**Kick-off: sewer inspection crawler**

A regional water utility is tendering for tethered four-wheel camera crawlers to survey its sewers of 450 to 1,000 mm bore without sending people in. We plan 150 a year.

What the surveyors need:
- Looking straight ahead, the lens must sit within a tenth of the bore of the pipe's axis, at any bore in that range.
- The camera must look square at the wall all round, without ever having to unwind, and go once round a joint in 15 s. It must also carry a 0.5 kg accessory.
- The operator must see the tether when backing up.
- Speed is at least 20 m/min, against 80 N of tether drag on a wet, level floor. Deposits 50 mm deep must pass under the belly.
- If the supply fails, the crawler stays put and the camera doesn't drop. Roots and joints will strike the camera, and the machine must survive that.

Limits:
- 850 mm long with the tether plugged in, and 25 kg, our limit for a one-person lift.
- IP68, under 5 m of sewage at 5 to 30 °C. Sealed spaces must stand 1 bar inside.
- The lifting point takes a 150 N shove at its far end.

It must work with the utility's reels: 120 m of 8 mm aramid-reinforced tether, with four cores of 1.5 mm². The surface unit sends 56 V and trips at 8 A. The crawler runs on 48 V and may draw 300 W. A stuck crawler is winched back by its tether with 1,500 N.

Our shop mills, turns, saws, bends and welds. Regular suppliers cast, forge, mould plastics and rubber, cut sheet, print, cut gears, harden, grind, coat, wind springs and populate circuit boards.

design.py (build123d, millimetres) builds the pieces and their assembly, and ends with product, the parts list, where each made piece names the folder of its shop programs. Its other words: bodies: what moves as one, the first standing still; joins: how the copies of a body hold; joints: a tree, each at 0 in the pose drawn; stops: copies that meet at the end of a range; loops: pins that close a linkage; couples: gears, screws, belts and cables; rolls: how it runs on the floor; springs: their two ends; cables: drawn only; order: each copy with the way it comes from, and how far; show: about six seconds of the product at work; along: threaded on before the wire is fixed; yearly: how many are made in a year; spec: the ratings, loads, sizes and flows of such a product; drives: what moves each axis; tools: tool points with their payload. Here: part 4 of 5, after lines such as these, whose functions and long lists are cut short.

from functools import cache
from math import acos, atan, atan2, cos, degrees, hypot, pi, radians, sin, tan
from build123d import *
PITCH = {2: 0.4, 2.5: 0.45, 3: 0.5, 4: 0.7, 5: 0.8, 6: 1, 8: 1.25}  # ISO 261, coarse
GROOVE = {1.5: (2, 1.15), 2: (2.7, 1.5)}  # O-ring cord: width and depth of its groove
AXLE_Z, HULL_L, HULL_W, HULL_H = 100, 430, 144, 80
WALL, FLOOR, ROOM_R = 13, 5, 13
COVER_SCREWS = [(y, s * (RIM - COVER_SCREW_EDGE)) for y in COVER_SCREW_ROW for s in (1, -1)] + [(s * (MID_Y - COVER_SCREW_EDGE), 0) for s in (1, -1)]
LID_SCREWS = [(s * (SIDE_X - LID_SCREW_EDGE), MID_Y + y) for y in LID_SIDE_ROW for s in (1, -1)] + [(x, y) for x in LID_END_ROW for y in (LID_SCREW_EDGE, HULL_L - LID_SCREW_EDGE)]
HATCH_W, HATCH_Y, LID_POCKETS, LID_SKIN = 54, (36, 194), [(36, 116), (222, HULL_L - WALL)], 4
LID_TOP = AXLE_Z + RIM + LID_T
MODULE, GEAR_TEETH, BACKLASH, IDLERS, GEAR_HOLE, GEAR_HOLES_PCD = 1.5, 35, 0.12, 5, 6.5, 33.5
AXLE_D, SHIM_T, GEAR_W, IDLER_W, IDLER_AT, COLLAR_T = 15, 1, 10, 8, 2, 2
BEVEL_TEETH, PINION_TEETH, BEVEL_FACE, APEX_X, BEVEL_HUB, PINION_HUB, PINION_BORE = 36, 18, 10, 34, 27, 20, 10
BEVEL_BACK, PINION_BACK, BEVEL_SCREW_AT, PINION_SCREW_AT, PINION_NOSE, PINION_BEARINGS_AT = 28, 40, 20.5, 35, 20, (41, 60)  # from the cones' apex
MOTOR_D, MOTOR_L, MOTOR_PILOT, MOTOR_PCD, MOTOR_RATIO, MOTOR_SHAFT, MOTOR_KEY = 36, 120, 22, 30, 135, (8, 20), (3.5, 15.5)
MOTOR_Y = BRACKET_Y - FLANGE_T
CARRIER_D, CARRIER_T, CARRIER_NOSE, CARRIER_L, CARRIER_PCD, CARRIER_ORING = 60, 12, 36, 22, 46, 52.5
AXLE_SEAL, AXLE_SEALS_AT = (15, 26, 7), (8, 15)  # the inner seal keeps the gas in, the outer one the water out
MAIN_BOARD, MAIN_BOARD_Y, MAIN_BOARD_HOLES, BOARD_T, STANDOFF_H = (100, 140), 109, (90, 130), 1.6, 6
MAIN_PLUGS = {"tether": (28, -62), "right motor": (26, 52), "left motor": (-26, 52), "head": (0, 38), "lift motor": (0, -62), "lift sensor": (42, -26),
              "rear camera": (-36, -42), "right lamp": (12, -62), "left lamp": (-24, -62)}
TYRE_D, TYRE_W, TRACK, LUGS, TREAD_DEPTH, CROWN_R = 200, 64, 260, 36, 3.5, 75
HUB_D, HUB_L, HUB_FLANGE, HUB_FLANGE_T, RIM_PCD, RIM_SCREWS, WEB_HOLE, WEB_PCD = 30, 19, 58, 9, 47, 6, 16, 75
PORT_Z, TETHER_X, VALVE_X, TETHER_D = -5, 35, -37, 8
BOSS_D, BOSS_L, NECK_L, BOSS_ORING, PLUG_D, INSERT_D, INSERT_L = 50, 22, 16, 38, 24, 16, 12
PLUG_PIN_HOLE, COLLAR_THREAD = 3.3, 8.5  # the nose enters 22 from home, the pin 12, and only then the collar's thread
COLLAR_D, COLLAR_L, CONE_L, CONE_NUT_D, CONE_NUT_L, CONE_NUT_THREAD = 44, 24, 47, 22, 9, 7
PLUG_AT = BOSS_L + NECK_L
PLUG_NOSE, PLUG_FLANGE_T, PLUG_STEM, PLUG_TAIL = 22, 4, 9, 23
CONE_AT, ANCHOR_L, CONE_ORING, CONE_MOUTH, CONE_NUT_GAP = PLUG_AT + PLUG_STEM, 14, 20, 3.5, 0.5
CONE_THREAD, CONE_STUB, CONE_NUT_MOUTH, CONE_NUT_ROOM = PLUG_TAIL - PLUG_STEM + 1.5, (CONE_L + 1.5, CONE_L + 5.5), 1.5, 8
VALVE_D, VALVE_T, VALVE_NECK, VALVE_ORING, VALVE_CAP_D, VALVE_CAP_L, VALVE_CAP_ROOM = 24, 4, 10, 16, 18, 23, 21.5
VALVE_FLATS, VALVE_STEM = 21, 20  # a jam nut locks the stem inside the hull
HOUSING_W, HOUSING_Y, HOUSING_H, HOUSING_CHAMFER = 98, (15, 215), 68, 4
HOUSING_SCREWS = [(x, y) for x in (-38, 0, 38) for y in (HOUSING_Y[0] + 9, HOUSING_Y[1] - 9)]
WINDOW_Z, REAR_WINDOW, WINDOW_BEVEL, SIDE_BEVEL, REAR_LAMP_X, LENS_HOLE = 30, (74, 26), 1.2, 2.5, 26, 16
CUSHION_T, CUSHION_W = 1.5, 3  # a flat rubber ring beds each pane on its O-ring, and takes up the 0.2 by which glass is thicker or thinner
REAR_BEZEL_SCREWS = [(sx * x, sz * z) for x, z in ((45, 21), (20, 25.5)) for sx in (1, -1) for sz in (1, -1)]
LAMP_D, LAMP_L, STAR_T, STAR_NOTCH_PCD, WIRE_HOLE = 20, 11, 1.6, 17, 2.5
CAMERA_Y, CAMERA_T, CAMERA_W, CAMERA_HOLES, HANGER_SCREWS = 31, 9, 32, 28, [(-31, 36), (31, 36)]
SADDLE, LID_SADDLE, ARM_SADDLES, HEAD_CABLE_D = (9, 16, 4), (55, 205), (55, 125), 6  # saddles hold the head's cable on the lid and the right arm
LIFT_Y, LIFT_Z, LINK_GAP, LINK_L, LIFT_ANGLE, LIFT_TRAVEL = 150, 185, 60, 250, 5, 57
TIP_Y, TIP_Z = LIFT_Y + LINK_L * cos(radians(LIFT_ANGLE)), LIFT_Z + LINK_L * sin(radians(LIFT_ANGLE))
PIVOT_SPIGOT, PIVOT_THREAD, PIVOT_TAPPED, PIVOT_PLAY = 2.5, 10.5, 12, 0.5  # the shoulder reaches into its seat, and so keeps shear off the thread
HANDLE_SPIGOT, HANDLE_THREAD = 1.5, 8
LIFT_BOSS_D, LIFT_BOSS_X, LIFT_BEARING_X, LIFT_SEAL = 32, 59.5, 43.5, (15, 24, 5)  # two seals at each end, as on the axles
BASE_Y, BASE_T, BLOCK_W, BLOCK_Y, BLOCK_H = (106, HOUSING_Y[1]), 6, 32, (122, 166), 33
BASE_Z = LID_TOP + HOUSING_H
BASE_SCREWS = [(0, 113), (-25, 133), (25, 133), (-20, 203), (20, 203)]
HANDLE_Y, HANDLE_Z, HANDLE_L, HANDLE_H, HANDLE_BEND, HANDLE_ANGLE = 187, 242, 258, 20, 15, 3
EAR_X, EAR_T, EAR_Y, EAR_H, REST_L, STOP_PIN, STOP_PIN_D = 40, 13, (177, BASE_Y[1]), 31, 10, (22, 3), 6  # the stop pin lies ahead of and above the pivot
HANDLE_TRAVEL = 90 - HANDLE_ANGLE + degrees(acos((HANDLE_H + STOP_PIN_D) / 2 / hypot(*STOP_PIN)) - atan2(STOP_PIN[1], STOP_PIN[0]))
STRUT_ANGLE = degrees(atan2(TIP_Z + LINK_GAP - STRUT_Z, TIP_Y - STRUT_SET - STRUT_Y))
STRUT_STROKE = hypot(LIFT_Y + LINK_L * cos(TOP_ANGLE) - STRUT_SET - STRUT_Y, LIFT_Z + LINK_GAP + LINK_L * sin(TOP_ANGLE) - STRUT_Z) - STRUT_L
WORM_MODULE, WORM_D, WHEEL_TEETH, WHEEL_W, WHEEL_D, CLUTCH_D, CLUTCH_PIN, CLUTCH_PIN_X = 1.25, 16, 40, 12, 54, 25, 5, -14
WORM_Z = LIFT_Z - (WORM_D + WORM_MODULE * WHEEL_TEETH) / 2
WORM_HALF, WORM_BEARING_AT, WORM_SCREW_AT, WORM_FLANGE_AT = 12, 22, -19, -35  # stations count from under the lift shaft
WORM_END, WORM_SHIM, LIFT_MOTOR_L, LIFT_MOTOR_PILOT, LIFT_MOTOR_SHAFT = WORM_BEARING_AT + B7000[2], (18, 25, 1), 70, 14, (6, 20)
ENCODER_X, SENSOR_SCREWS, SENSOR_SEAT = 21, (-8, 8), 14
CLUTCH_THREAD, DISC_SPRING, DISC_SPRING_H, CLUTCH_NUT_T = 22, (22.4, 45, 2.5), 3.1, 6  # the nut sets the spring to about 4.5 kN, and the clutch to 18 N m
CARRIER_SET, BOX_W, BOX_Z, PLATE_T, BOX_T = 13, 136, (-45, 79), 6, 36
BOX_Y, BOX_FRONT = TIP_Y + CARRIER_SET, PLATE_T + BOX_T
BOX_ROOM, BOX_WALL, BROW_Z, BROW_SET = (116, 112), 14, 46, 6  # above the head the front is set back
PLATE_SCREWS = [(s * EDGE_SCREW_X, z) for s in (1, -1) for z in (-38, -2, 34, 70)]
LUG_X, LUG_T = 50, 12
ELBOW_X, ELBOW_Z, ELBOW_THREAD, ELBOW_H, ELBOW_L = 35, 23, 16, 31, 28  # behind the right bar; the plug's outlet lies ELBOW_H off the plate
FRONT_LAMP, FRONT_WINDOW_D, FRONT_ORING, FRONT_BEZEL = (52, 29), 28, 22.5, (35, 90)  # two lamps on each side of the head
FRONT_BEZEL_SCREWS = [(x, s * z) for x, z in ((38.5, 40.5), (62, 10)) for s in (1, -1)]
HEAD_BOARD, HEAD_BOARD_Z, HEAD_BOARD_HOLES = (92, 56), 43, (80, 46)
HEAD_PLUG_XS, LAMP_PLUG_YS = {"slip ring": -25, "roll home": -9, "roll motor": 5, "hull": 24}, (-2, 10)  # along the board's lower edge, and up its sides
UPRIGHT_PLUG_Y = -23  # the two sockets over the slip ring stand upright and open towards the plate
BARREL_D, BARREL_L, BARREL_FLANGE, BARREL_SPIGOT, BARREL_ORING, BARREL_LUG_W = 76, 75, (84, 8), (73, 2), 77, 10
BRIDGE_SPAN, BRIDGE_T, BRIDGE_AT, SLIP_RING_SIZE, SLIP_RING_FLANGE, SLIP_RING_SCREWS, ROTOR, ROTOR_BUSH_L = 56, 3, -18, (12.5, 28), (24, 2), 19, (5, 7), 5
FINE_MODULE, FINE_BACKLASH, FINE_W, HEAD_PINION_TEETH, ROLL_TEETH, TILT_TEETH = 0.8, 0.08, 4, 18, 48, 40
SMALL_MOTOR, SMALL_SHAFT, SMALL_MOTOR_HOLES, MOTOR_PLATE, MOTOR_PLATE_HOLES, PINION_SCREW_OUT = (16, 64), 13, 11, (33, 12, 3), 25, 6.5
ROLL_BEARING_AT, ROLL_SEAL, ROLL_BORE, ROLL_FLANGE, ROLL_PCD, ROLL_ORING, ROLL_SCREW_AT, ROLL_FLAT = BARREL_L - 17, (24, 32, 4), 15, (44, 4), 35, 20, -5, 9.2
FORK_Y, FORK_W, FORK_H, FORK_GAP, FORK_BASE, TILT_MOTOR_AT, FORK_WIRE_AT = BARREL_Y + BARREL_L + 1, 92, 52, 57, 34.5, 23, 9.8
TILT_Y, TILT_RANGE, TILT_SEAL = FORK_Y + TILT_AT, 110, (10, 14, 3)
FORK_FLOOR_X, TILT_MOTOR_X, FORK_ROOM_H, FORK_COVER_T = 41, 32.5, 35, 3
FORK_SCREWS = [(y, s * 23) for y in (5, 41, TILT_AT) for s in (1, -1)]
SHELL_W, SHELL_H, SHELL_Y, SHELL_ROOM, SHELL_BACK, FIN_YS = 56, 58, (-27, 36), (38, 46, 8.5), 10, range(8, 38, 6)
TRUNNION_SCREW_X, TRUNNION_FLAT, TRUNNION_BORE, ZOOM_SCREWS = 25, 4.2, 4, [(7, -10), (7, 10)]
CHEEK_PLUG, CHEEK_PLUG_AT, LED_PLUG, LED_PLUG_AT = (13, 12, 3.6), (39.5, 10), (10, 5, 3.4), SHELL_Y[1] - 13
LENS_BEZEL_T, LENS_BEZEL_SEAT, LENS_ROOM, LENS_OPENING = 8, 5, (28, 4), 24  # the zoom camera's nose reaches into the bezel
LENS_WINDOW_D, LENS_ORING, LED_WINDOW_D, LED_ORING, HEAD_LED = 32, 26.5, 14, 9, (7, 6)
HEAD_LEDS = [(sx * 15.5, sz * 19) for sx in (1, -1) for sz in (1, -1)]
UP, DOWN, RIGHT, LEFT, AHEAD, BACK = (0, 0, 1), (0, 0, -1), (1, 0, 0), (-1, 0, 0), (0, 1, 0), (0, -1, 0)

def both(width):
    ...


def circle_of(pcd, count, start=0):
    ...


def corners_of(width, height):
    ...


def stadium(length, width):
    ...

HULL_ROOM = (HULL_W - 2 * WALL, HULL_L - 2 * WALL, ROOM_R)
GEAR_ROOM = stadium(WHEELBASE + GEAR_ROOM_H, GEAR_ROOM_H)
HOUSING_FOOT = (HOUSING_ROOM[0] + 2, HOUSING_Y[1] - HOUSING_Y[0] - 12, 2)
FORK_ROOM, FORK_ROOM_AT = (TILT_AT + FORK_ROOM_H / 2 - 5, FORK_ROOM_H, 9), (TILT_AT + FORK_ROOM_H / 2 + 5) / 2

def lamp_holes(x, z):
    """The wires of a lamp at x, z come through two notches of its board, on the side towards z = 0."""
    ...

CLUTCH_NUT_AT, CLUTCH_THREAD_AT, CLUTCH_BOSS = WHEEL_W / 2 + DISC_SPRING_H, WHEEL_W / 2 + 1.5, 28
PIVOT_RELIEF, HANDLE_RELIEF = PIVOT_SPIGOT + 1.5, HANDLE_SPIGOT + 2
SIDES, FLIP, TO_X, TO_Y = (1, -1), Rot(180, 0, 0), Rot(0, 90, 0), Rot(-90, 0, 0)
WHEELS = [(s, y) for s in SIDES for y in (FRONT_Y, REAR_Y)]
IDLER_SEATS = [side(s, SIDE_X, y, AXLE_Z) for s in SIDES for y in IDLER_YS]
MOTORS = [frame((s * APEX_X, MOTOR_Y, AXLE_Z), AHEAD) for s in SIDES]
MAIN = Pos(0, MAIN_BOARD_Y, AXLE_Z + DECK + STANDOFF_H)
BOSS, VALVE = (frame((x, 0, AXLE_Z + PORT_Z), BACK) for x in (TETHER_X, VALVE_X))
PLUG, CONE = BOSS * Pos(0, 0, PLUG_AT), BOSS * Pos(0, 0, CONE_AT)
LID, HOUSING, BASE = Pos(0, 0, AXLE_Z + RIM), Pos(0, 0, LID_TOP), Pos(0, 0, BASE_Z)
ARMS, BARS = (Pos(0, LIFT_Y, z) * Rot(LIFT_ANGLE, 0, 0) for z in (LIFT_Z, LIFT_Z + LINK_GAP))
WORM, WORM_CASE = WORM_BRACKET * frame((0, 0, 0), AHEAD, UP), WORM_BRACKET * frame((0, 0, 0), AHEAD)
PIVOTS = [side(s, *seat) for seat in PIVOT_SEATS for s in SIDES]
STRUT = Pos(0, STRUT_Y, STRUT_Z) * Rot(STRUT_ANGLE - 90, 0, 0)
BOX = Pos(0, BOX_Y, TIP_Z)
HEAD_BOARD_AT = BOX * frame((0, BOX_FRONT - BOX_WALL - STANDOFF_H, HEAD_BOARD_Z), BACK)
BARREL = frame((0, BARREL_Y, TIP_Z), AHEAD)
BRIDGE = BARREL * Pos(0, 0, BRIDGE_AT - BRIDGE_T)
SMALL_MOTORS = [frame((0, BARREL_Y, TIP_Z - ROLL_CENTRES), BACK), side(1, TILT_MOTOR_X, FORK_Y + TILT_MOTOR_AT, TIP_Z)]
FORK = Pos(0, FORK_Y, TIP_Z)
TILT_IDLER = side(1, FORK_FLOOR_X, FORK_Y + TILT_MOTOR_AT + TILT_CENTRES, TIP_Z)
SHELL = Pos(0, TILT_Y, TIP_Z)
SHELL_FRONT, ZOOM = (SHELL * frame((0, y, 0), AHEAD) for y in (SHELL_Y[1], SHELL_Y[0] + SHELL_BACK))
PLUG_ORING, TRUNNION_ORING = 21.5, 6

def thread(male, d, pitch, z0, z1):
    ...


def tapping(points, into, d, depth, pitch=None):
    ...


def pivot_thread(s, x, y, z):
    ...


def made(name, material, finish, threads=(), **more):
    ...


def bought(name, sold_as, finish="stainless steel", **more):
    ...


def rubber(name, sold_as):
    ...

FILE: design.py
ALU, STAINLESS, SHAFT_STEEL, GEAR_STEEL = "aluminium 6061-T6", "stainless steel 303", "stainless steel 420", "case-hardening steel 16MnCr5"
BLUE, BRIGHT, STEEL = "#1676d2 anodised aluminium", "aluminium", "stainless steel"
DRIVE_MOTOR = f"DC motor 36 mm, 48 V 73 W 10700 rpm, with {MOTOR_RATIO}:1 planetary gearhead, encoder and brake"
LIFT_MOTOR = "DC motor 28 mm, 12 V 15 W 10600 rpm, with 375:1 planetary gearhead"
HEAD_MOTOR = "DC motor 16 mm, 12 V 2 W 8000 rpm, with 500:1 planetary gearhead, slip clutch 0.5 N m and encoder"
SLIP_RING = "capsule slip ring 12.5 mm with flange, 18 ways 2 A, for video"
LAMP = "LED 3 V 3 W on 20 mm star board with optic"
PIECES = dict([
    made("Hull", ALU, BLUE, tapping([(VALVE_X, 0, PORT_Z)], AHEAD, 12, WALL, 1)),
    *[made(name, ALU, BLUE) for name in ("Side cover", "Lid", "Bearing carrier", "Wheel hub", "Rim half", "Lift housing", "Carrier box", "Roll barrel", "Fork", "Fork cover", "Camera shell")],
    *[made(name, ALU, BRIGHT) for name in ("Motor bracket", "Motor flange", "Hub cap", "Rear bezel", "Camera hanger", "Worm bracket", "Right arm", "Left arm", "Upper bar", "Lamp bezel", "Motor plate", "Slip ring bridge")],
    *[made(name, SHAFT_STEEL, STEEL) for name in ("Drive axle", "Stub axle", "Lift shaft", "Roll shaft", "Tilt gear", "Hollow trunnion")],
    *[made(name, STAINLESS, STEEL) for name in ("Idler pin", "Cable anchor", "Strut rod", "Head pinion")],
    *[made(name, GEAR_STEEL, "blackened steel") for name in ("Axle gear", "Idler gear")],
    *[made(name, "brass C360", "brass") for name in ("Roll gear", "Tilt idler")],
    *[made(name, "FR4", "green plastic") for name in ("Main board", "Head board")],
    made("Handle", "aluminium 5052-H32", BRIGHT),
    made("Worm bearing plate", "stainless steel 304", STEEL),
    *[made(name, ALU, "black anodised aluminium") for name in ("Strut tube", "Lens bezel")],
    *[made(name, "alloy steel 42CrMo4", "blackened steel") for name in ("Worm", "Pinion shaft")],
    made("Clutch hub", STAINLESS, STEEL, [thread(True, CLUTCH_THREAD, 1.5, CLUTCH_THREAD_AT, CLUTCH_NUT_AT + CLUTCH_NUT_T + 1)]),
    made("Lift spring", "spring steel", "#1c2233 paint"),
    made("Connector boss", ALU, BLUE, [thread(True, 36, 1.5, BOSS_L + 3, PLUG_AT)]),
    made("Plug body", "stainless steel 316", STEEL, [thread(True, 22, 1.5, PLUG_STEM + 3, PLUG_TAIL)]),
    made("Plug collar", "stainless steel 316", STEEL, [thread(False, 36, 1.5, -COLLAR_THREAD, 0.5)]),
    made("Plug cone", "stainless steel 316", STEEL, [thread(False, 22, 1.5, CONE_MOUTH, CONE_THREAD), thread(True, 14, 1, *CONE_STUB)]),
    made("Cone nut", "stainless steel 316", STEEL, [thread(False, 14, 1, CONE_NUT_MOUTH, CONE_NUT_THREAD)]),
    made("Valve boss", ALU, BLUE, [thread(True, 12, 1, -VALVE_STEM, -2), thread(True, 14, 1, VALVE_T + 2, VALVE_T + VALVE_NECK)]),
    made("Valve cap", ALU, "#0c3fae anodised aluminium", [thread(False, 14, 1, 0, VALVE_NECK + 1)]),
    made("Pivot screw", STAINLESS, STEEL, [thread(True, 6, 1, -PIVOT_THREAD, -PIVOT_RELIEF)]),
    made("Lift base", ALU, BRIGHT, [t for s in SIDES for t in pivot_thread(s, BLOCK_W / 2, LIFT_Y, LIFT_Z + LINK_GAP - BASE_Z)
                                    + tapping([(s * (EAR_X - HANDLE_SPIGOT), HANDLE_Y, HANDLE_Z - BASE_Z)], (-s, 0, 0), HANDLE_THREAD, EAR_T - HANDLE_SPIGOT)]),
    made("Clevis", ALU, BRIGHT, [t for s in SIDES for t in pivot_thread(s, BLOCK_W / 2, 0, 0)]),
    made("Carrier plate", ALU, BLUE, [t for s in SIDES for t in pivot_thread(s, LUG_X, -CARRIER_SET, 0)]),
    made("Handle screw", STAINLESS, STEEL, [thread(True, HANDLE_THREAD, PITCH[HANDLE_THREAD], -EAR_T, -HANDLE_RELIEF)]),
    made("Lens frame", ALU, "black anodised aluminium"),
    made("Rear cushion", "rubber NBR", "black rubber"),
    *[bought(name, "ISO4762 " + size) for size, names in {
        "M2x5": ["Slip ring screw"], "M2x6": ["Rear camera screw", "Sensor screw"], "M3x6": ["Board screw", "Worm plate screw"], "M3x10": ["Lens bezel screw", "Flange screw"],
        "M3x8": ["Rear bezel screw", "Lift motor screw", "Motor plate screw", "Bridge screw"], "M3x20": ["Carrier plate screw"],
        "M4x12": ["Bracket screw", "Lid screw", "Worm bracket screw"], "M4x16": ["Cover screw", "Arm clamp screw"], "M4x20": ["Housing screw", "Boss screw", "Barrel screw"],
        "M5x14": ["Clevis screw"], "M5x20": ["Rim screw"], "M6x20": ["Wheel bolt"]}.items() for name in names],
    *[bought(name, "ISO10642 " + size) for size, names in {
        "M2x6": ["Head motor screw"], "M2.5x8": ["Fork cover screw"], "M2.5x10": ["Lens frame screw"], "M3x8": ["Fork screw", "Saddle screw"], "M3x10": ["Drive motor screw"],
        "M3x12": ["Lamp bezel screw"], "M4x10": ["Carrier screw"], "M5x14": ["Base screw"]}.items() for name in names],
    *[bought(name, "ISO4026 " + size) for size, names in {
        "M2.5x4": ["Head pinion set screw"], "M3x3": ["Worm set screw"], "M3x5": ["Roll gear set screw", "Strut set screw", "Trunnion set screw"],
        "M4x5": ["Pinion set screw"], "M4x6": ["Bevel set screw"]}.items() for name in names],
    *[bought(name, "ISO2338 " + size) for size, names in {
        "4x10": ["Lid dowel"], "4x12": ["Cover dowel", "Housing dowel", "Tilt idler pin"], "4x16": ["Strut stop pin"], "6x28": ["Strut pin"]}.items() for name in names],
    *[bought(f"{name} bearing {ring} ring", f"BEARING {size}", "steel") for name, size in (("Axle", 6002), ("Pinion", 6002), ("Idler", 608), ("Lift", 6802), ("Roll", 6804), ("Tilt", 6800))
      for ring in ("outer", "inner")],
    *[bought(f"Worm bearing {ring} ring", "angular contact ball bearing 7000, 10 x 26 x 8", "steel", material="bearing steel 100Cr6", grams=grams) for ring, grams in (("outer", 10), ("inner", 9))],
    *[rubber(f"{name} O-ring", f"ORING {bore}x1.5") for name, bore in (("Carrier", CARRIER_ORING), ("Boss", BOSS_ORING), ("Plug", PLUG_ORING), ("Valve", VALVE_ORING),
                                                                      ("Barrel", BARREL_ORING), ("Fork", ROLL_ORING), ("Cone", CONE_ORING), ("Trunnion", TRUNNION_ORING))],
    *[rubber(f"{name} window seal", f"ORING {bore}x{cord}") for name, bore, cord in (("Lamp", FRONT_ORING, 2), ("Lens", LENS_ORING, 2), ("LED", LED_ORING, 1.5))],
    *[rubber(f"{name} cushion", f"flat gasket NBR 70, {d - 2 * CUSHION_W} x {d} x {CUSHION_T}") for name, d in (("Lamp", FRONT_WINDOW_D), ("Lens", LENS_WINDOW_D), ("LED", LED_WINDOW_D))],
    *[rubber(f"{name} seal", f"O-ring NBR 70, {cord} mm cord, {round(2 * (room[0] + room[1]) - (8 - 2 * pi) * room[2] + pi * (2 + GROOVE[cord][0]))} mm long") for name, room, cord in (
        ("Cover", GEAR_ROOM, 2), ("Lid", HULL_ROOM, 2), ("Housing", HOUSING_FOOT, 2), ("Rear window", stadium(*REAR_WINDOW), 2),
        ("Carrier box", (*BOX_ROOM, 7), 2), ("Fork cover", FORK_ROOM, 1.5), ("Lens bezel", SHELL_ROOM, 1.5))],
    # Every shaft that leaves the gas has two seals back to back, with grease between them; they go on over a sleeve that covers keyways and grooves
    *[rubber(f"{name} seal", "rotary shaft seal NBR {} x {} x {}, short-lipped for 2 bar".format(*size)) for name, size in (("Axle", AXLE_SEAL), ("Lift", LIFT_SEAL), ("Roll", ROLL_SEAL), ("Tilt", TILT_SEAL))],
    rubber("Rotor bush", "perforated rubber grommet 5 x 15 x 5"),
    rubber("Tether seal", "gland sealing ring NBR for 8 mm cable"),
    *[bought(f"{name} key", f"parallel key DIN 6885 A {size}", "steel", material="steel C45") for name, size in (("Gear", "5x5x10"), ("Bevel", "5x5x18"), ("Pinion", "3x3x16"))],
    # The keys outside the seals are stainless, and go in with waterproof grease
    *[bought(f"{name} key", f"stainless A4 parallel key DIN 6885 A {size}", material="stainless steel 316") for name, size in (("Arm", "5x5x10"), ("Wheel", "5x5x20"))],
    *[bought(name, f"countersunk sealing screw M3x{length}, with O-ring", threads=[thread(True, 3, 0.5, -2, -length)]) for name, length in (("Hanger screw", 10), ("Zoom camera screw", 16))],
    bought("Axle shim", "shim ring DIN 988 15x21x1", "steel"),  # its thickness is chosen for 0.05 to 0.15 of end play
    bought("Bevel shims", "pack of shim rings DIN 988 15x21, 1 thick", "steel"),
    bought("Worm shim", "shim ring DIN 988 18x25x1", "steel"),  # its thickness is chosen for no end play
    bought("Wheel washer", "wedge-locking washer pair M6, 6.5 x 10.8 x 1.8"),
    bought("Valve nut", "ISO4035 M12x1"),
    bought("Handle stop pin", "hardened stainless dowel ISO 8734 6x20", material="stainless steel 420"),
    bought("Clevis sealing washer", "bonded seal washer M5"),
    bought("Valve sealing washer", "bonded seal washer M6"),
    bought("Lift circlip", "circlip DIN 471 15x1", "blackened steel", material="spring steel", flexible=True),
    bought("Strut washer", "stainless washer ISO 7092 M14, 15 x 24 x 2.5"),
    bought("Strut circlip", "stainless circlip DIN 471 14x1", material="stainless spring steel 301", flexible=True),
    bought("Roll circlip", "circlip DIN 471 20x1.2", "blackened steel", material="spring steel", flexible=True),
    bought("Clutch disc spring", "disc spring DIN 2093 A45, 45 x 22.4 x 2.5", "blackened steel", material="spring steel"),
    bought("Clutch nut", "slotted nut DIN 70852 M22x1.5", "steel", threads=[thread(False, CLUTCH_THREAD, 1.5, 0, CLUTCH_NUT_T)]),
    bought("Plug pin", "hardened stainless dowel ISO 8734 3x16", material="stainless steel 420"),
    bought("Clutch pin", "spring pin ISO 8752 5x28", "blackened steel", material="spring steel"),
    bought("Pivot bush", "flanged polymer bush 8x10x9", "grey plastic", material="acetal (POM)"),
    bought("Handle bush", "flanged polymer bush 12x14x9", "grey plastic", material="acetal (POM)"),
    bought("Strut bush", "polymer bush 6x8x10", "grey plastic", material="acetal (POM)"),
    *[bought(name, f"hexagon standoff M3x{height}, male and female", "brass", material="brass C360", threads=[thread(True, 3, 0.5, 0, -4), thread(False, 3, 0.5, height, max(1, height - 7))])
      for name, height in (("Standoff", STANDOFF_H), ("Bridge standoff", -BRIDGE_AT))],
    bought("Cable saddle", "screw-on cable saddle 16 x 9 for M3, with its tie", "black plastic", material="PA6"),
    bought("Tyre", "block-tread tyre 200 x 64 for 4 inch rims, foam-filled", "black rubber", material="rubber NR", grams=640),
    bought("Bevel gear", "stock bevel gear module 1.5, 36 teeth, hardened", "steel", material="steel C45", threads=tapping([(0, BEVEL_HUB / 2, BEVEL_SCREW_AT)], BACK, 4, 6)),
    bought("Bevel pinion", "stock bevel gear module 1.5, 18 teeth, hardened", "steel", material="steel C45", threads=tapping([(0, PINION_HUB / 2, PINION_SCREW_AT)], BACK, 4, 5)),
    bought("Worm wheel", "stock worm wheel, throated, module 1.25, 40 teeth, for a one-start worm at 33 mm centres", "bronze", material="phosphor bronze"),
    bought("Drive motor", DRIVE_MOTOR, "dark grey paint", grams=560, threads=tapping([(x, y, 0) for x, y in circle_of(MOTOR_PCD, 4, 45)], DOWN, 3, 7)),
    bought("Drive motor shaft", DRIVE_MOTOR, "steel", grams=14),
    bought("Lift motor", LIFT_MOTOR, "dark grey paint", grams=230),
    bought("Lift motor shaft", LIFT_MOTOR, "steel", grams=5),
    bought("Head motor", HEAD_MOTOR, "steel", grams=52, threads=tapping([(x, 0, 0) for x in both(SMALL_MOTOR_HOLES)], DOWN, 2, 4)),
    bought("Head motor shaft", HEAD_MOTOR, "steel", grams=1),
    bought("Slip ring stator", SLIP_RING, "black plastic", grams=9),
    bought("Slip ring rotor", SLIP_RING, "black plastic", grams=1),
    bought("Encoder magnet ring", "diametric magnet ring 26 x 15 x 6", "dark grey plastic", grams=11),
    bought("Lift angle sensor", "off-axis magnetic angle sensor module, absolute, 3.3 V", "green plastic", grams=2),
    *[bought(f"{name} home sensor", "Hall switch in a sleeve 4 x 12, 3.3 V, three wires", "black plastic", grams=1) for name in ("Roll", "Tilt")],
    *[bought(f"{name} home magnet", "MAGNET 3x2", "steel") for name in ("Roll", "Tilt")],
    bought("Cheek plug", "keyed wire-to-wire plug and socket, 8 ways, 1.25 mm pitch", "white plastic", grams=0.6),
    bought("LED plug", "keyed wire-to-wire plug and socket, 2 ways, 1.25 mm pitch", "white plastic", grams=0.2),
    bought("Modem", "power-line modem module with two video inputs, 12 V 2 W", "green plastic", grams=7),
    bought("Rear camera", "board camera 32 x 32, 1080p, M12 lens, 12 V 1.5 W", "black plastic", grams=20, threads=tapping([(x, y, 0) for x, y in corners_of(CAMERA_HOLES, CAMERA_HOLES)], UP, 2, 5)),
    bought("Zoom camera", "10x zoom camera block, 1080p, 12 V 3 W", "black plastic", grams=95, threads=tapping([(x, y, 0) for x, y in ZOOM_SCREWS], UP, 3, 7)),
    *[bought(name, LAMP, "white plastic", grams=5) for name in ("Rear lamp", "Front lamp")],
    bought("Head LED", "LED 7 mm with optic, 3 V 1 W", "white plastic", grams=1),
    bought("Rear window", "toughened glass window 84 x 36 x 3", "clear", material="glass", grams=21),
    bought("Lamp window", "toughened glass window 28 x 3", "clear", material="glass", grams=4.6),
    bought("LED window", "toughened glass window 14 x 3", "clear", material="glass", grams=1.2),
    bought("Lens window", "sapphire window 32 x 3", "clear", material="glass", grams=9.6),
    bought("Tether socket insert", "keyed contact insert 16 mm, 6 sockets, 10 A", "black plastic", grams=6),
    bought("Tether pin insert", "keyed contact insert 16 mm, 6 pins, 10 A", "black plastic", grams=6),
    bought("Fill valve", "tank valve 8V1 with M6 thread", "brass", material="brass C360", threads=[thread(True, 6, 1, 0, -6)]),
    bought("Head valve", "tank valve 8V1 with M6 thread", "chrome", material="brass C360", threads=[thread(True, 6, 1, 0, -6), thread(True, 7.7, 0.794, 2.5, 10)]),
    bought("Head valve cap", "sealing metal valve cap 8V1", "chrome", material="brass C360", threads=[thread(False, 7.7, 0.794, 3, 10)]),
    # Gland, panel socket and relief valves come with O-rings of their own, which aren't drawn
    bought("Cable gland", "GLAND M12"),
    bought("Relief valve", "stainless pressure relief valve M12x1.5, 6 mm bore, opens at 1 bar", grams=14, threads=[thread(True, 12, 1.5, 0, -7)]),
    bought("Elbow plug", "M12 panel socket with right-angle plug, 8 poles 2 A, IP68", grams=35, threads=[thread(True, ELBOW_THREAD, 1.5, 0, -PLATE_T - 1)]),
])


def copies(name, *numbers):
    """Names of those copies; a range counts as its numbers."""
    return [f"{name}-{n}" for item in numbers for n in (item if isinstance(item, range) else [item])]


def share(name, each, k):
    """The k-th set, from 0, of copies that come in sets."""
    return copies(name, range(k * each + 1, (k + 1) * each + 1))


def ones(*names, n=1):
    return [f"{name}-{n}" for name in names]


def rings(name, *numbers):
    return copies(f"{name} bearing outer ring", *numbers) + copies(f"{name} bearing inner ring", *numbers)


SIDE_NAMES = ("right", "left")
WHEEL_NAMES = [f"{hand} {end} wheel" for hand in SIDE_NAMES for end in ("front", "rear")]
IDLER_NAMES = [f"{hand} idler {k + 1}" for hand in SIDE_NAMES for k in range(IDLERS)]
AXLE_COPIES = [f"{kind} axle-{n}" for n in (1, 2) for kind in ("Drive", "Stub")]
ARM_COPIES = ones("Right arm", "Left arm")
BODIES = {
    "hull": ["Hull-1"],
    **{name: [AXLE_COPIES[k], *ones("Axle shim", "Axle gear", "Gear key", "Wheel hub", "Wheel key", "Tyre", "Hub cap", "Wheel washer", "Wheel bolt", n=k + 1),
              *share("Axle bearing inner ring", 2, k), *share("Rim half", 2, k), *share("Rim screw", RIM_SCREWS, k),
              *(ones("Bevel shims", "Bevel gear", "Bevel key", "Bevel set screw", n=k // 2 + 1) if k % 2 == 0 else [])] for k, name in enumerate(WHEEL_NAMES)},
    **{name: ones("Idler gear", "Idler bearing outer ring", n=k + 1) for k, name in enumerate(IDLER_NAMES)},
    **{f"{hand} motor": ones("Drive motor shaft", "Pinion shaft", "Pinion key", "Bevel pinion", "Pinion set screw", n=k + 1) + share("Pinion bearing inner ring", 2, k) for k, hand in enumerate(SIDE_NAMES)},
    "worm": ones("Worm", "Worm set screw", "Lift motor shaft") + copies("Worm bearing inner ring", 1, 2),
    # The worm wheel turns with the arms only until its clutch slips
    "arms": [*ARM_COPIES, *ones("Lift shaft", "Clutch hub", "Clutch pin", "Worm wheel", "Clutch disc spring", "Clutch nut", "Encoder magnet ring"),
             *[c for name in ("Lift bearing inner ring", "Lift circlip", "Arm key", "Arm clamp screw") for c in copies(name, 1, 2)], *copies("Pivot bush", 5, 6),
             *copies("Cable saddle", 2, 3), *copies("Saddle screw", 2, 3)],
    **{f"{hand} bar": [f"Upper bar-{k + 1}", *copies("Pivot bush", k + 1, k + 3)] for k, hand in enumerate(SIDE_NAMES)},
    "handle": ["Handle-1", *copies("Handle bush", 1, 2)],
    "strut tube": ones("Strut tube", "Strut bush", "Lift spring", "Strut washer", "Strut circlip"),
    "strut rod": ["Strut rod-1", "Strut bush-2", "Strut stop pin-1"],
    "carrier": [*ones("Carrier plate", "Carrier box", "Carrier box seal", "Clevis", "Elbow plug", "Head valve", "Head valve cap", "Head board", "Roll barrel", "Barrel O-ring", "Slip ring bridge", "Slip ring stator",
                      "Roll home sensor", "Head motor", "Motor plate"),
                *ones("Strut pin", "Strut set screw", "Valve sealing washer", "Relief valve", n=2), *copies("Pivot screw", range(3, 7)), *share("Standoff", 4, 1), *share("Board screw", 4, 1),
                *share("Carrier plate screw", len(PLATE_SCREWS), 0), *share("Lamp bezel screw", 2 * len(FRONT_BEZEL_SCREWS), 0),
                *[c for name in ("Clevis sealing washer", "Clevis screw", "Lamp bezel", "Roll bearing outer ring", "Roll seal", "Bridge standoff", "Bridge screw", "Slip ring screw",
                                 "Head motor screw", "Motor plate screw") for c in share(name, 2, 0)],
                *[c for name in ("Front lamp", "Lamp window", "Lamp window seal", "Lamp cushion", "Barrel screw") for c in share(name, 4, 0)]],
    "roll motor": ones("Head motor shaft", "Head pinion", "Head pinion set screw"),
    "fork": [*ones("Fork", "Roll shaft", "Roll gear", "Roll gear set screw", "Roll circlip", "Roll home magnet", "Slip ring rotor", "Rotor bush", "Fork O-ring", "Tilt idler pin", "Tilt home sensor"),
             *ones("Head motor", "Motor plate", n=2), *share("Tilt seal", 4, 0), *share("Head motor screw", 2, 1), *share("Motor plate screw", 2, 1), *share("Fork screw", 4, 0),
             *share("Fork cover screw", 2 * len(FORK_SCREWS), 0),
             *[c for name in ("Roll bearing inner ring", "Fork cover", "Fork cover seal", "Tilt bearing outer ring", "Cheek plug") for c in copies(name, 1, 2)]],

    "tilt motor": ones("Head motor shaft", "Head pinion", "Head pinion set screw", n=2),
    "tilt idler": ["Tilt idler-1"],
    "camera": [*ones("Camera shell", "Tilt gear", "Hollow trunnion", "Zoom camera", "Lens bezel", "Lens bezel seal", "Lens window", "Lens window seal", "Lens cushion", "Lens frame", "Tilt home magnet", "LED plug"),
               *[c for name in ("Lens bezel screw", "Lens frame screw", "Head LED", "LED window", "LED window seal", "LED cushion") for c in share(name, 4, 0)],
               *[c for name in ("Tilt bearing inner ring", "Trunnion O-ring", "Trunnion set screw", "Zoom camera screw") for c in copies(name, 1, 2)]],
}

# Dowels, spring pins, lip seals and pivot bushes are drawn at their nominal size, and are sold over it
PRESSED = [
    *[(inner, seat) for k, shaft in enumerate(AXLE_COPIES) for inner, seat in (
        (f"Axle gear-{k + 1}", shaft), *[(ring, shaft) for ring in share("Axle bearing inner ring", 2, k)], *[(seal, f"Bearing carrier-{k + 1}") for seal in share("Axle seal", 2, k)])],
    *[pair for n in range(1, 2 * IDLERS + 1) for pair in ((f"Idler pin-{n}", "Hull-1"), ones("Idler bearing inner ring", "Idler pin", n=n), ones("Idler bearing outer ring", "Idler gear", n=n))],
    *[(ring, f"Pinion shaft-{k + 1}") for k in (0, 1) for ring in share("Pinion bearing inner ring", 2, k)],
    *[(f"{name}-{n}", seat) for n in range(1, 5) for name, seat in (("Cover dowel", "Hull-1"), ("Lift seal", "Lift housing-1"), ("Tilt seal", "Fork-1"))],
    *[(f"{name}-{n}", seat) for n in (1, 2) for name, seat in (
        ("Lid dowel", "Hull-1"), ("Housing dowel", "Lid-1"), ("Lift bearing outer ring", "Lift housing-1"), ("Worm bearing inner ring", "Worm-1"), ("Handle stop pin", "Lift base-1"),
        ("Roll bearing outer ring", "Roll barrel-1"), ("Roll seal", "Roll barrel-1"), ("Tilt bearing outer ring", "Fork-1"))],
    *zip(share("Pivot bush", 6, 0), [*2 * copies("Upper bar", 1, 2), *ARM_COPIES]), *[(bush, "Handle-1") for bush in copies("Handle bush", 1, 2)],
    *[ones(*pair) for pair in (("Tilt idler pin", "Fork"), ("Plug pin", "Plug body"), ("Clutch pin", "Clutch hub"), ("Strut stop pin", "Strut rod"),
                               ("Rotor bush", "Roll shaft"), ("Slip ring rotor", "Rotor bush"))],
    *zip(copies("Strut bush", 1, 2), ones("Strut tube", "Strut rod")),
]
GLUED = [
    *[(lamp, "Lift housing-1") for lamp in share("Rear lamp", 2, 0)], *[(lamp, "Carrier box-1") for lamp in share("Front lamp", 4, 0)], *[(lamp, "Lens bezel-1") for lamp in share("Head LED", 4, 0)],
    *[(plug, "Fork-1") for plug in share("Cheek plug", 2, 0)],
    *[ones(*pair) for pair in (("Encoder magnet ring", "Lift shaft"), ("Tether pin insert", "Connector boss"), ("Tether socket insert", "Plug body"), ("LED plug", "Camera shell"),
                               ("Roll home sensor", "Slip ring bridge"), ("Roll home magnet", "Roll gear"), ("Tilt home sensor", "Fork"), ("Tilt home magnet", "Camera shell"))],
]


def hinge(name, on_body, moves, at, axis, **more):
    return {"name": name, "type": "hinge", "on": on_body, "moves": moves, "at": list(at), "axis": list(axis), **more}


def geared(follows, drive, ratio, *between):
    return {"follows": follows, "drive": drive, "ratio": ratio, "between": list(between)}


JOINTS = [
    *[hinge(name, "hull", name, (s * TRACK / 2, y, AXLE_Z), LEFT) for name, (s, y) in zip(WHEEL_NAMES, WHEELS)],
    *[hinge(name, "hull", name, (p * Pos(0, 0, IDLER_AT + IDLER_W / 2)).position, LEFT) for name, p in zip(IDLER_NAMES, IDLER_SEATS)],
    *[hinge(f"{hand} motor", "hull", f"{hand} motor", p.position, AHEAD) for hand, p in zip(SIDE_NAMES, MOTORS)],
    hinge("lift", "hull", "arms", ARMS.position, RIGHT, range=[0, LIFT_TRAVEL]),
    hinge("worm", "hull", "worm", WORM.position, AHEAD),
    hinge("carrier", "arms", "carrier", (0, TIP_Y, TIP_Z), RIGHT),
    *[hinge(f"{hand} bar", "hull", f"{hand} bar", p.position, RIGHT) for hand, p in zip(SIDE_NAMES, PIVOTS)],
    hinge("strut", "hull", "strut tube", STRUT.position, RIGHT),
    {"name": "strut stroke", "type": "slide", "on": "strut tube", "moves": "strut rod", "at": list(STRUT.position), "axis": [0, cos(radians(STRUT_ANGLE)), sin(radians(STRUT_ANGLE))],
     "range": [0, STRUT_STROKE]},
    hinge("handle", "hull", "handle", (0, HANDLE_Y, HANDLE_Z), LEFT, range=[0, HANDLE_TRAVEL], holds_by="hand"),
    hinge("head roll", "carrier", "fork", BARREL.position, AHEAD),
    hinge("roll motor", "carrier", "roll motor", SMALL_MOTORS[0].position, AHEAD),
    hinge("tilt", "fork", "camera", SHELL.position, RIGHT, range=[-TILT_RANGE, TILT_RANGE]),  # the camera meets the fork 3 degrees further on
    hinge("tilt idler", "fork", "tilt idler", TILT_IDLER.position, RIGHT),
    hinge("tilt motor", "fork", "tilt motor", SMALL_MOTORS[1].position, RIGHT),
]
TRAINS = [[(WHEEL_NAMES[2 * k], f"Axle gear-{2 * k + 1}"), *zip(IDLER_NAMES[k * IDLERS:], share("Idler gear", IDLERS, k)), (WHEEL_NAMES[2 * k + 1], f"Axle gear-{2 * k + 2}")] for k in (0, 1)]
COUPLES = [
    *[geared(after[0], before[0], -1, after[1], before[1]) for train in TRAINS for before, after in zip(train, train[1:])],
    *[geared(f"{hand} motor", f"{hand} front wheel", -SIDES[k] * BEVEL_TEETH / PINION_TEETH, *ones("Bevel pinion", "Bevel gear", n=k + 1)) for k, hand in enumerate(SIDE_NAMES)],
    geared("worm", "lift", -WHEEL_TEETH, "Worm-1", "Worm wheel-1"),
    geared("roll motor", "head roll", -ROLL_TEETH / HEAD_PINION_TEETH, "Head pinion-1", "Roll gear-1"),
    geared("tilt idler", "tilt", -1, "Tilt idler-1", "Tilt gear-1"),
    geared("tilt motor", "tilt idler", -TILT_TEETH / HEAD_PINION_TEETH, "Head pinion-2", "Tilt idler-1"),
]


# ---- Order of assembly


def put(names, way=None, travel=30):
    return {"put": [names] if isinstance(names, str) else names, **({"from": list(way), "travel": travel} if way else {})}


def swung(names, *moves):
    """Goes in by several straight moves; they are listed from its place outwards."""
    return {"put": [names] if isinstance(names, str) else names, "path": [list(Vector(way) * far) for way, far in moves]}


def unit(name, steps, way=None, travel=30, moves=()):
    """Built aside, then put in."""
    return [{"group": name, "steps": steps}, swung("@" + name, *moves) if moves else put("@" + name, way, travel)]


def drive_side(k):
    """The bearings are pressed onto their axles first; they slide into hull and carriers, and the seals go in last."""
    s, hand = SIDES[k], SIDE_NAMES[k]
    out, inward, key_side = (s, 0, 0), (-s, 0, 0), (0, s, 0)
    steps, cover = [put(share("Idler pin", IDLERS, k), out), put(share("Cover dowel", 2, k), out)], [put(f"Side cover-{k + 1}")]
    for n in (2 * k + 1, 2 * k + 2):
        bevel_end = [put(f"Bevel shims-{k + 1}", inward), put(f"Bevel key-{k + 1}", key_side)] * (n % 2)
        steps += unit(f"axle {n}", [put(AXLE_COPIES[n - 1]), put(f"Gear key-{n}", key_side), put(f"Axle gear-{n}", inward, 50), put(f"Axle shim-{n}", inward, 40),
                                    put(rings("Axle", 2 * n - 1), inward, 40), put(rings("Axle", 2 * n), out, 60), *bevel_end], out, 50)
        cover += [put(f"Carrier O-ring-{n}", out), put(f"Bearing carrier-{n}", out), put(share("Carrier screw", 4, n - 1), inward)]
    for n in range(k * IDLERS + 1, (k + 1) * IDLERS + 1):
        steps += unit(f"idler {n}", [put(f"Idler gear-{n}"), put(rings("Idler", n), inward)], out)
    return [*steps, *unit(f"{hand} cover", [*cover, put(f"Cover seal-{k + 1}", inward)], out, 80), put(share("Cover screw", len(COVER_SCREWS), k), out),
            *[put(seal, out, 50) for seal in share("Axle seal", 4, k)], swung(f"Bevel gear-{k + 1}", (inward, 22), (UP, 80)), put(f"Bevel set screw-{k + 1}", UP, 40)]


def drive_motor(k):
    n = k + 1
    shaft = unit(f"pinion shaft {n}", [put(f"Pinion shaft-{n}"), put(rings("Pinion", 2 * n - 1), AHEAD, 40), put(rings("Pinion", 2 * n), BACK)], BACK, 60)
    motor = unit(f"motor {n}", [put(f"Motor flange-{n}"), put(ones("Drive motor", "Drive motor shaft", n=n), BACK), put(share("Drive motor screw", 4, k), AHEAD)], BACK)
    return [*unit(f"{SIDE_NAMES[k]} drive", [put(f"Motor bracket-{n}"), *shaft, *motor, put(share("Flange screw", 4, k), BACK), put(f"Pinion key-{n}", RIGHT),
                                             put(f"Bevel pinion-{n}", AHEAD), put(f"Pinion set screw-{n}", UP)], moves=((BACK, 14), (UP, 80))), put(share("Bracket screw", 2, k), UP, 80)]


def wheel(k):
    n, s = k + 1, WHEELS[k][0]
    out = (s, 0, 0)
    return [put(f"Wheel key-{n}", (0, s, 0), 15),
            *unit(WHEEL_NAMES[k], [put(f"Wheel hub-{n}"), put(f"Rim half-{2 * n - 1}", out, 40), put(f"Tyre-{n}", out, 70), put(f"Rim half-{2 * n}", out, 40), put(f"Hub cap-{n}", out, 40),
                                   put(share("Rim screw", RIM_SCREWS, k), out, 50)], out, 70), put(f"Wheel washer-{n}", out, 40), put(f"Wheel bolt-{n}", out, 50)]


def head_drive(n, out, screw_side):
    return [*unit(f"head drive {n}", [put(f"Motor plate-{n}"), put(ones("Head motor", "Head motor shaft", n=n), -Vector(out)), put(share("Head motor screw", 2, n - 1), out),
                                      put(f"Head pinion-{n}", out), put(f"Head pinion set screw-{n}", screw_side)], out, 70), put(share("Motor plate screw", 2, n - 1), out)]


def each_side(step):
    return [item for n, s in enumerate(SIDES, 1) for item in step(n, (s, 0, 0))]


ALONG_ARM, ABOVE_ARM = (0, cos(radians(LIFT_ANGLE)), sin(radians(LIFT_ANGLE))), (0, -sin(radians(LIFT_ANGLE)), cos(radians(LIFT_ANGLE)))
ALONG_STRUT = (0, cos(radians(STRUT_ANGLE)), sin(radians(STRUT_ANGLE)))
HOUSING_STEPS = [
    put("Lift housing-1"),
    *unit("clutch", [put("Clutch hub-1"), put("Worm wheel-1", RIGHT), put("Clutch disc spring-1", RIGHT), put("Clutch nut-1", RIGHT)], DOWN, 70), put("Encoder magnet ring-1", DOWN, 60),
    put("Lift shaft-1", LEFT, 140), put("Clutch pin-1", -Vector(ABOVE_ARM), 50),
    *each_side(lambda n, out: [put(rings("Lift", n), out, 40), put(f"Lift circlip-{n}", out), *[put(seal, out) for seal in share("Lift seal", 2, n - 1)]]),
    *unit("rear camera", [put("Camera hanger-1"), put("Rear camera-1", BACK), put(share("Rear camera screw", 4, 0), AHEAD)], moves=((AHEAD, 16), (DOWN, 70))), put(share("Hanger screw", 2, 0), UP),
    put(share("Rear lamp", 2, 0), BACK), put("Rear window seal-1", BACK), put("Rear window-1", BACK), put("Rear cushion-1", BACK), put("Rear bezel-1", BACK),
    put(share("Rear bezel screw", len(REAR_BEZEL_SCREWS), 0), BACK),
    put("Cable gland-1", AHEAD), put("Relief valve-1", AHEAD), put("Housing seal-1", DOWN),
]
WORM_STEPS = [
    put("Worm bracket-1"), put(ones("Lift motor", "Lift motor shaft"), BACK), put(share("Lift motor screw", 2, 0), BACK),
    *unit("worm shaft", [put("Worm-1"), put(rings("Worm", 1), BACK), put(rings("Worm", 2), AHEAD)], AHEAD, 70), put("Worm set screw-1", UP), put("Worm shim-1", AHEAD),
    put("Worm bearing plate-1", AHEAD), put(share("Worm plate screw", 2, 0), AHEAD), put("Lift angle sensor-1", UP), put(share("Sensor screw", 2, 0), UP),
]
CAMERA_STEPS = [put("Camera shell-1"), *each_side(lambda n, out: [put(f"Trunnion O-ring-{n}", out)]), put("Tilt home magnet-1", LEFT), put("Zoom camera-1", AHEAD, 70), put(share("Zoom camera screw", 2, 0), BACK)]
LENS_STEPS = [
    put("Lens bezel-1"), *[put(share(name, 4, 0), AHEAD) for name in ("Head LED", "LED window seal", "LED window", "LED cushion")],
    *[put(name, AHEAD) for name in ones("Lens window seal", "Lens window", "Lens cushion", "Lens frame")], put(share("Lens frame screw", 4, 0), AHEAD),
]
FORK_STEPS = [
    put("Fork-1"), put("Fork O-ring-1", BACK), put("Roll shaft-1", BACK), put(share("Fork screw", 4, 0), BACK), put("Tilt home sensor-1", LEFT),
    *each_side(lambda n, out: [*[put(seal, out) for seal in share("Tilt seal", 2, n - 1)], put(rings("Tilt", n), out)]), *unit("camera", CAMERA_STEPS, AHEAD, 60),
    *each_side(lambda n, out: [put(ones("Tilt gear", "Hollow trunnion")[n - 1], out)]),
    put(share("Trunnion set screw", 2, 0), UP), put("LED plug-1", AHEAD), put("Lens bezel seal-1", AHEAD),
    *unit("lens bezel", LENS_STEPS, AHEAD), put(share("Lens bezel screw", 4, 0), AHEAD),
    *head_drive(2, RIGHT, AHEAD), put("Tilt idler pin-1", RIGHT), put("Tilt idler-1", RIGHT),
]
BRIDGE_STEPS = [put("Slip ring bridge-1"), put("Roll home sensor-1", BACK), put(ones("Slip ring stator", "Slip ring rotor"), BACK, 40), put(share("Slip ring screw", 2, 0), BACK), put("Rotor bush-1", AHEAD)]
# The cheeks are closed once the slip ring's leads are drawn through and plugged
HEAD_STEPS = [
    put("Roll barrel-1"), put(rings("Roll", 1), BACK), put(rings("Roll", 2), AHEAD), *[put(seal, AHEAD) for seal in share("Roll seal", 2, 0)], *unit("fork", FORK_STEPS, AHEAD, 100),
    *head_drive(1, BACK, RIGHT), put("Roll gear-1", BACK), put("Roll home magnet-1", BACK), put("Roll gear set screw-1", RIGHT), put("Roll circlip-1", BACK),
    put(share("Bridge standoff", 2, 0), BACK), *unit("bridge", BRIDGE_STEPS, BACK, 45), put(share("Bridge screw", 2, 0), BACK), put(share("Cheek plug", 2, 0), LEFT),
    *each_side(lambda n, out: [put(f"Fork cover seal-{n}", out), put(f"Fork cover-{n}", out), put(share("Fork cover screw", len(FORK_SCREWS), n - 1), out)]),
]
BOX_STEPS = [
    put("Carrier box-1"), *[put(share(name, 4, 0), AHEAD) for name in ("Front lamp", "Lamp window seal", "Lamp window", "Lamp cushion")], put(share("Lamp bezel", 2, 0), AHEAD),
    put(share("Lamp bezel screw", 2 * len(FRONT_BEZEL_SCREWS), 0), AHEAD), put("Barrel O-ring-1", AHEAD), *unit("head", HEAD_STEPS, AHEAD, 40), put(share("Barrel screw", 4, 0), BACK, 50),
    put(share("Standoff", 4, 1), BACK), put("Head board-1", BACK), put(share("Board screw", 4, 1), BACK), put("Carrier box seal-1", BACK),
]
PLATE_STEPS = [
    put("Carrier plate-1"), put("Clevis-1", BACK), put(share("Clevis sealing washer", 2, 0), AHEAD), put(share("Clevis screw", 2, 0), AHEAD), put("Elbow plug-1", BACK),
    *[put(name, BACK) for name in ones("Relief valve", "Valve sealing washer", n=2) + ones("Head valve", "Head valve cap")],
]
PLUG_STEPS = [
    put("Plug body-1"), put("Tether socket insert-1", AHEAD), put("Plug pin-1", AHEAD), put(share("Plug O-ring", 2, 0), AHEAD), put("Plug collar-1", BACK, 50), put("Cone O-ring-1", BACK),
    *unit("cone", [put("Plug cone-1"), put("Cable anchor-1", AHEAD, 40), put("Tether seal-1", BACK), put("Cone nut-1", BACK)], BACK),
]
ORDER = [
    put("Hull-1"), put(ones("Boss O-ring", "Valve O-ring"), BACK), put(ones("Connector boss", "Valve boss"), BACK), put(share("Boss screw", 4, 0), AHEAD), put("Valve nut-1", AHEAD),
    put("Tether pin insert-1", BACK, 50), put("Valve sealing washer-1", BACK), put("Fill valve-1", BACK), put("Valve cap-1", BACK),
    *drive_side(0), *drive_side(1), *drive_motor(0), *drive_motor(1), put(share("Lid dowel", 2, 0), UP),
    put(share("Standoff", 4, 0), UP, 80), *unit("main board", [put("Main board-1"), put("Modem-1", UP)], UP, 80), put(share("Board screw", 4, 0), UP, 80), put("Lid seal-1", UP),
    *unit("lid", [put("Lid-1"), put(share("Housing dowel", 2, 0), UP), *unit("worm drive", WORM_STEPS, UP), put(share("Worm bracket screw", 4, 0), UP),
                  *unit("housing", HOUSING_STEPS, UP, 40), put(share("Housing screw", len(HOUSING_SCREWS), 0), DOWN)], UP),
    put(share("Lid screw", len(LID_SCREWS), 0), UP), put("Cable saddle-1", UP), put("Saddle screw-1", UP),
    *unit("base", [put("Lift base-1"), *each_side(lambda n, out: [put(f"Handle stop pin-{n}", out)])], UP), put(share("Base screw", len(BASE_SCREWS), 0), UP, 40),
    *each_side(lambda n, out: [put(f"Arm key-{n}", ALONG_ARM, 12), *unit(f"arm {n}", [put(ARM_COPIES[n - 1]), put(f"Pivot bush-{n + 4}", -Vector(out))], out, 20), put(f"Arm clamp screw-{n}", ABOVE_ARM)]),
    put(copies("Cable saddle", 2, 3), ABOVE_ARM), put(copies("Saddle screw", 2, 3), ABOVE_ARM),
    *unit("strut", [put("Strut tube-1"), put("Strut rod-1", ALONG_STRUT, 140), put("Strut stop pin-1", RIGHT), put(share("Strut bush", 2, 0), RIGHT),
                    *[put(name, -Vector(ALONG_STRUT), 170) for name in ones("Lift spring", "Strut washer", "Strut circlip")]], UP, 40),
    put("Strut pin-1", RIGHT, 32), put("Strut set screw-1", UP),
    *unit("carrier", [*PLATE_STEPS, *unit("carrier box", BOX_STEPS, AHEAD), put(share("Carrier plate screw", len(PLATE_SCREWS), 0), BACK)], AHEAD, 50),
    put("Strut pin-2", RIGHT, 40), put("Strut set screw-2", UP),
    *each_side(lambda n, out: [put(f"Pivot screw-{n + 4}", out), *unit(f"bar {n}", [put(f"Upper bar-{n}"), put(copies("Pivot bush", n, n + 2), -Vector(out))], UP, 40),
                               put(copies("Pivot screw", n, n + 2), out)]),
    *unit("handle", [put("Handle-1"), put("Handle bush-1", LEFT, 15), put("Handle bush-2", RIGHT, 15)], UP, 50), *each_side(lambda n, out: [put(f"Handle screw-{n}", out)]),
    *[step for k in range(len(WHEELS)) for step in wheel(k)], *unit("plug", PLUG_STEPS, BACK, 40),
]

# ---- Cables


def run(body, place, *points):
    """Points of a cable, each with its heading, in the coordinates of a place."""
    return [[body, list((place * Pos(p)).position), list(((place * Pos(way)).position - place.position).normalized())] for p, way in points]


def cable(d, *runs, finish="black plastic"):
    return {"d": d, "finish": finish, "through": [point for points in runs for point in points]}


def to_main(plug, *points):
    """A run that ends from above in a plug of the main board."""
    return run("hull", Pos(), *points) + run("hull", MAIN, ((*MAIN_PLUGS[plug], PLUG_TOP), DOWN))


def service_loop(plug, x, y, lane, beside=0):
    """A lead comes down through the hatch at x, y and doubles back to its plug in a lane, so that the lid can stand a hand's width above the hull while it is plugged."""
    (plug_x, plug_y), r, far = MAIN_PLUGS[plug], LOOP_R, y + LOOP_L
    plug_x, plug_y, upper, lower = plug_x + beside, plug_y + MAIN_BOARD_Y, LOOP_Z, LOOP_Z - 2 * LOOP_R
    return run("hull", Pos(beside, 0, 0), ((x, y, upper + r), DOWN), ((x, y + r, upper), AHEAD), ((lane, far, upper), AHEAD), ((lane, far + r, upper - r), DOWN), ((lane, far, lower), BACK)) + run(
        "hull", Pos(), ((plug_x, plug_y + r, lower), BACK), ((plug_x, plug_y, lower - r), DOWN), ((plug_x, plug_y, MAIN.position.Z + PLUG_TOP), DOWN))


PLUG_TOP, PLUG_MIDDLE = BOARD_T + 7, BOARD_T + 2.5  # where leads enter upright plugs, and those that lie on their board
LOOP_R, LOOP_L, LOOP_Z, THIN, WIRE, POLES = 10, 70, 124, 1.6, 1.4, ((-1, "red plastic"), (1, "black plastic"))  # THIN: seven PTFE wires of 0.5 mm
MOTOR_END, LIFT_MOTOR_END, REAR_Z, RISER_Y = MOTOR_Y - MOTOR_L, LIFT_Y + WORM_FLANGE_AT - LIFT_MOTOR_L, LID_TOP + WINDOW_Z, HATCH_Y[1] - 4.5
CHEEK_X, BOARD_LEAD_Y, BOARD_EDGE = -FORK_FLOOR_X - 2.2, BOX_FRONT - BOX_WALL - STANDOFF_H - PLUG_MIDDLE, HEAD_BOARD_Z - HEAD_BOARD[1] / 2
PLUG_ENDS, SADDLE_H, SLOT_X = [CHEEK_PLUG_AT[0] + y for y in both(CHEEK_PLUG[0])], SADDLE[2] + HEAD_CABLE_D / 2, LID_SADDLE[0]
TURN_R = LIFT_Z - LID_TOP - SADDLE_H


def rear_lamp_wire(hand, s, pole, colour):
    x, z = sorted(lamp_holes(s * REAR_LAMP_X, WINDOW_Z))[pole > 0]
    return cable(WIRE, run("hull", HOUSING, ((x, HOUSING_Y[0] + LAMP_L - STAR_T, z), AHEAD), ((x, 31, z), AHEAD), ((s * 21 + pole, 50, 4), DOWN)),
                 service_loop(f"{hand} lamp", s * 21, 50, s * 17, pole), finish=colour)


def front_lamp_wire(lamp_x, lamp_z, pole, colour):
    """Up the side of the box, to a plug on the board's edge."""
    s, upper = lamp_x / abs(lamp_x), lamp_z > 0
    (x, z), y, plug_z = lamp_holes(abs(lamp_x), lamp_z)[pole < 0], BOARD_LEAD_Y - 6 * (not upper), HEAD_BOARD_Z + LAMP_PLUG_YS[not upper] + pole
    rise = [z + 11] if upper else [z + 11, plug_z - 10]
    return cable(WIRE, run("carrier", BOX, ((s * x, BOX_FRONT - LAMP_L + STAR_T, z), BACK), ((s * x, y + 7, z), BACK), *[((s * (53 + pole), y, h), UP) for h in rise],
                           ((s * HEAD_BOARD[0] / 2, BOARD_LEAD_Y, plug_z), (-s, 0, 0))), finish=colour)


def to_head_board(plug, *points):
    """A run that ends from below in a plug of the head board."""
    return run("carrier", BOX, *points, ((HEAD_PLUG_XS[plug], BOARD_LEAD_Y, BOARD_EDGE), UP))


def to_upright_plug(plug, *points):
    """A run that rises along the plate, and turns into a plug that stands on the head board."""
    x, r = HEAD_PLUG_XS[plug], 5
    return run("carrier", BOX, *points) + run("carrier", HEAD_BOARD_AT, ((x, UPRIGHT_PLUG_Y - r, PLUG_TOP + r), AHEAD), ((x, UPRIGHT_PLUG_Y, PLUG_TOP), DOWN))


def through_fork(s):
    """From the slip ring along the roll shaft and across the fork, to the upper (s = 1) or the lower plug in the left cheek."""
    return run("fork", BRIDGE, ((0, -s, SLIP_RING_SIZE[1] + ROTOR[1]), UP)) + run(
        "fork", FORK, ((0, FORK_WIRE_AT - 6, s), AHEAD), ((-6, FORK_WIRE_AT, s), LEFT), ((CHEEK_X + 5.5, FORK_WIRE_AT, s), LEFT), ((CHEEK_X, FORK_WIRE_AT + 2.7, 5.8 * s), (0, 1, 1.75 * s)),
        ((CHEEK_X, 20, s * CHEEK_PLUG_AT[1]), AHEAD), ((CHEEK_X, PLUG_ENDS[0], s * CHEEK_PLUG_AT[1]), AHEAD))


def clock_spring():
    """Two loose turns round the tilt axis, which wind and unwind as the camera tilts; their inner end is tied in the trunnion, so that nothing twists."""
    return [point for k in range(9) for point in run("fork" if k < 5 else "camera", SHELL * Rot(90 * k, 0, 0), ((CHEEK_X - 0.6, 0, -15.5 + 0.6 * k), AHEAD))]


def led_wires(s):
    """The upper or the lower two LEDs are in series."""
    x, y = HEAD_LEDS[0][0], s * HEAD_LEDS[0][1]
    back, wall, plug = LENS_BEZEL_T - HEAD_LED[1] - 0.2, 1 - SHELL_ROOM[0] / 2, LED_PLUG_AT + LED_PLUG[0] / 2 - SHELL_Y[1]
    return [cable(0.9, run("camera", SHELL_FRONT, *points), finish=colour) for colour, points in (
        ("red plastic", (((wall, s * 1.5, plug), UP), ((wall, s * 5.5, -4), (0, s, 0)), ((wall + 1, y - 4 * s, -4), (0.2, s, 0)), ((-x - 0.5, y, 0), UP), ((-x - 0.5, y, back), UP))),
        ("black plastic", (((wall + 1.4, s * 1.5, plug), UP), ((wall + 1.4, s * 5, -4.5), (0, s, 0)), ((wall + 1.4, s * 11, -5.5), (0, s, 0)), ((5 - x, y, -6), RIGHT), ((x - 5.5, y, -6), RIGHT),
                           ((x + 0.5, y, 0), UP), ((x + 0.5, y, back), UP))),
        ("white plastic", (((0.5 - x, y, back), DOWN), ((0.5 - x, y, 0), DOWN), ((4 - x, y, -3.5), RIGHT), ((x - 4, y, -3.5), RIGHT), ((x - 0.5, y, 0), UP), ((x - 0.5, y, back), UP))))]


# Rails. 48 V, 7 A: from the surface unit, whose latching stop button cuts it, down the tether's two pairs of cores, which carry the data too, to the main board.
#        12 V, 3.3 A: converter module on the main board. 3.3 V, 0.5 A: a regulator on each board.
# Wheel motors (48 V, 2.5 A peak), their brakes (48 V, 0.1 A) and encoders: a MOSFET bridge, a switch and two timer inputs each; one 8-core lead a side.
# Lift motor (12 V, 0.95 A peak): DRV8871, its own lead. Lift angle sensor: an analogue input, its own lead. Slope sensor: on the main board. Each board senses the gas pressure of its room.
# Rear camera (12 V, 0.15 A): the modem's video input, its own lead. Rear lamps (0.33 A): a dimming driver, two wires each.
# Head board (12 V, 1.7 A, RS-485 and video): the head cable, which loops round the lift shaft and is tied along the right arm. Front lamps (0.7 A): two dimming drivers, two wires each.
# Roll and tilt motors (12 V, 0.4 A peak) and their encoders: a DRV8871 and two inputs each. Roll and tilt home sensors: an input each; they set the zeros again after a clutch has slipped.
# The tilt motor and its home sensor, the zoom camera (12 V, 0.25 A) and its four LEDs (0.3 A) go through the slip ring, and through two plugs in the fork's left cheek.
# A watchdog stops all drives 0.5 s after the link is lost.
CABLES = [
    cable(TETHER_D, run("hull", PLUG, ((0, 0, INSERT_L - PLUG_NOSE), UP), ((0, 0, PLUG_STEM + CONE_L + CONE_NUT_L + 6), UP)),
          run("hull", Pos(TETHER_X, 0, 0), ((0, -170, 86), (0, -1, -0.3)), ((0, -420, TETHER_D / 2), BACK), ((0, -480, TETHER_D / 2), BACK)), finish="#1560d8 plastic"),
    cable(4, run("hull", BOSS, ((0, 0, PLUG_AT - PLUG_NOSE - 0.5 - INSERT_L), DOWN), ((0, 0, 6 - WALL), DOWN)), run("hull", MAIN, ((MAIN_PLUGS["tether"][0], -MAIN_BOARD[1] / 2 + 1, PLUG_MIDDLE), AHEAD))),
    *[cable(4, to_main(f"{hand} motor", ((s * 26, MOTOR_END, AXLE_Z + 6), BACK))) for hand, s in zip(SIDE_NAMES, SIDES)],
    cable(3, run("hull", Pos(), ((0, LIFT_MOTOR_END, LOOP_Z + 2 * LOOP_R), BACK)), service_loop("lift motor", 0, LIFT_MOTOR_END - LOOP_R, 0)),
    cable(2, run("hull", Pos(), ((ENCODER_X + 3.5, LIFT_Y, WORM_Z + 17), RIGHT), ((ENCODER_X + 12, LIFT_Y - 9, WORM_Z + 17), BACK), ((ENCODER_X + 8, 112, WORM_Z + 16), (-0.3, -1, -0.3)),
                 ((24, 90, LID_TOP - 3), DOWN)), service_loop("lift sensor", 24, 90, 42)),
    cable(3, run("hull", Pos(), ((0, CAMERA_Y + CAMERA_T, REAR_Z), AHEAD), ((-3, 54, REAR_Z), (-0.5, 1, 0)), ((-23, 76, LID_TOP + 4), DOWN)), service_loop("rear camera", -23, 76, -36)),
    *[rear_lamp_wire(hand, s, *pole) for hand, s in zip(SIDE_NAMES, SIDES) for pole in POLES],
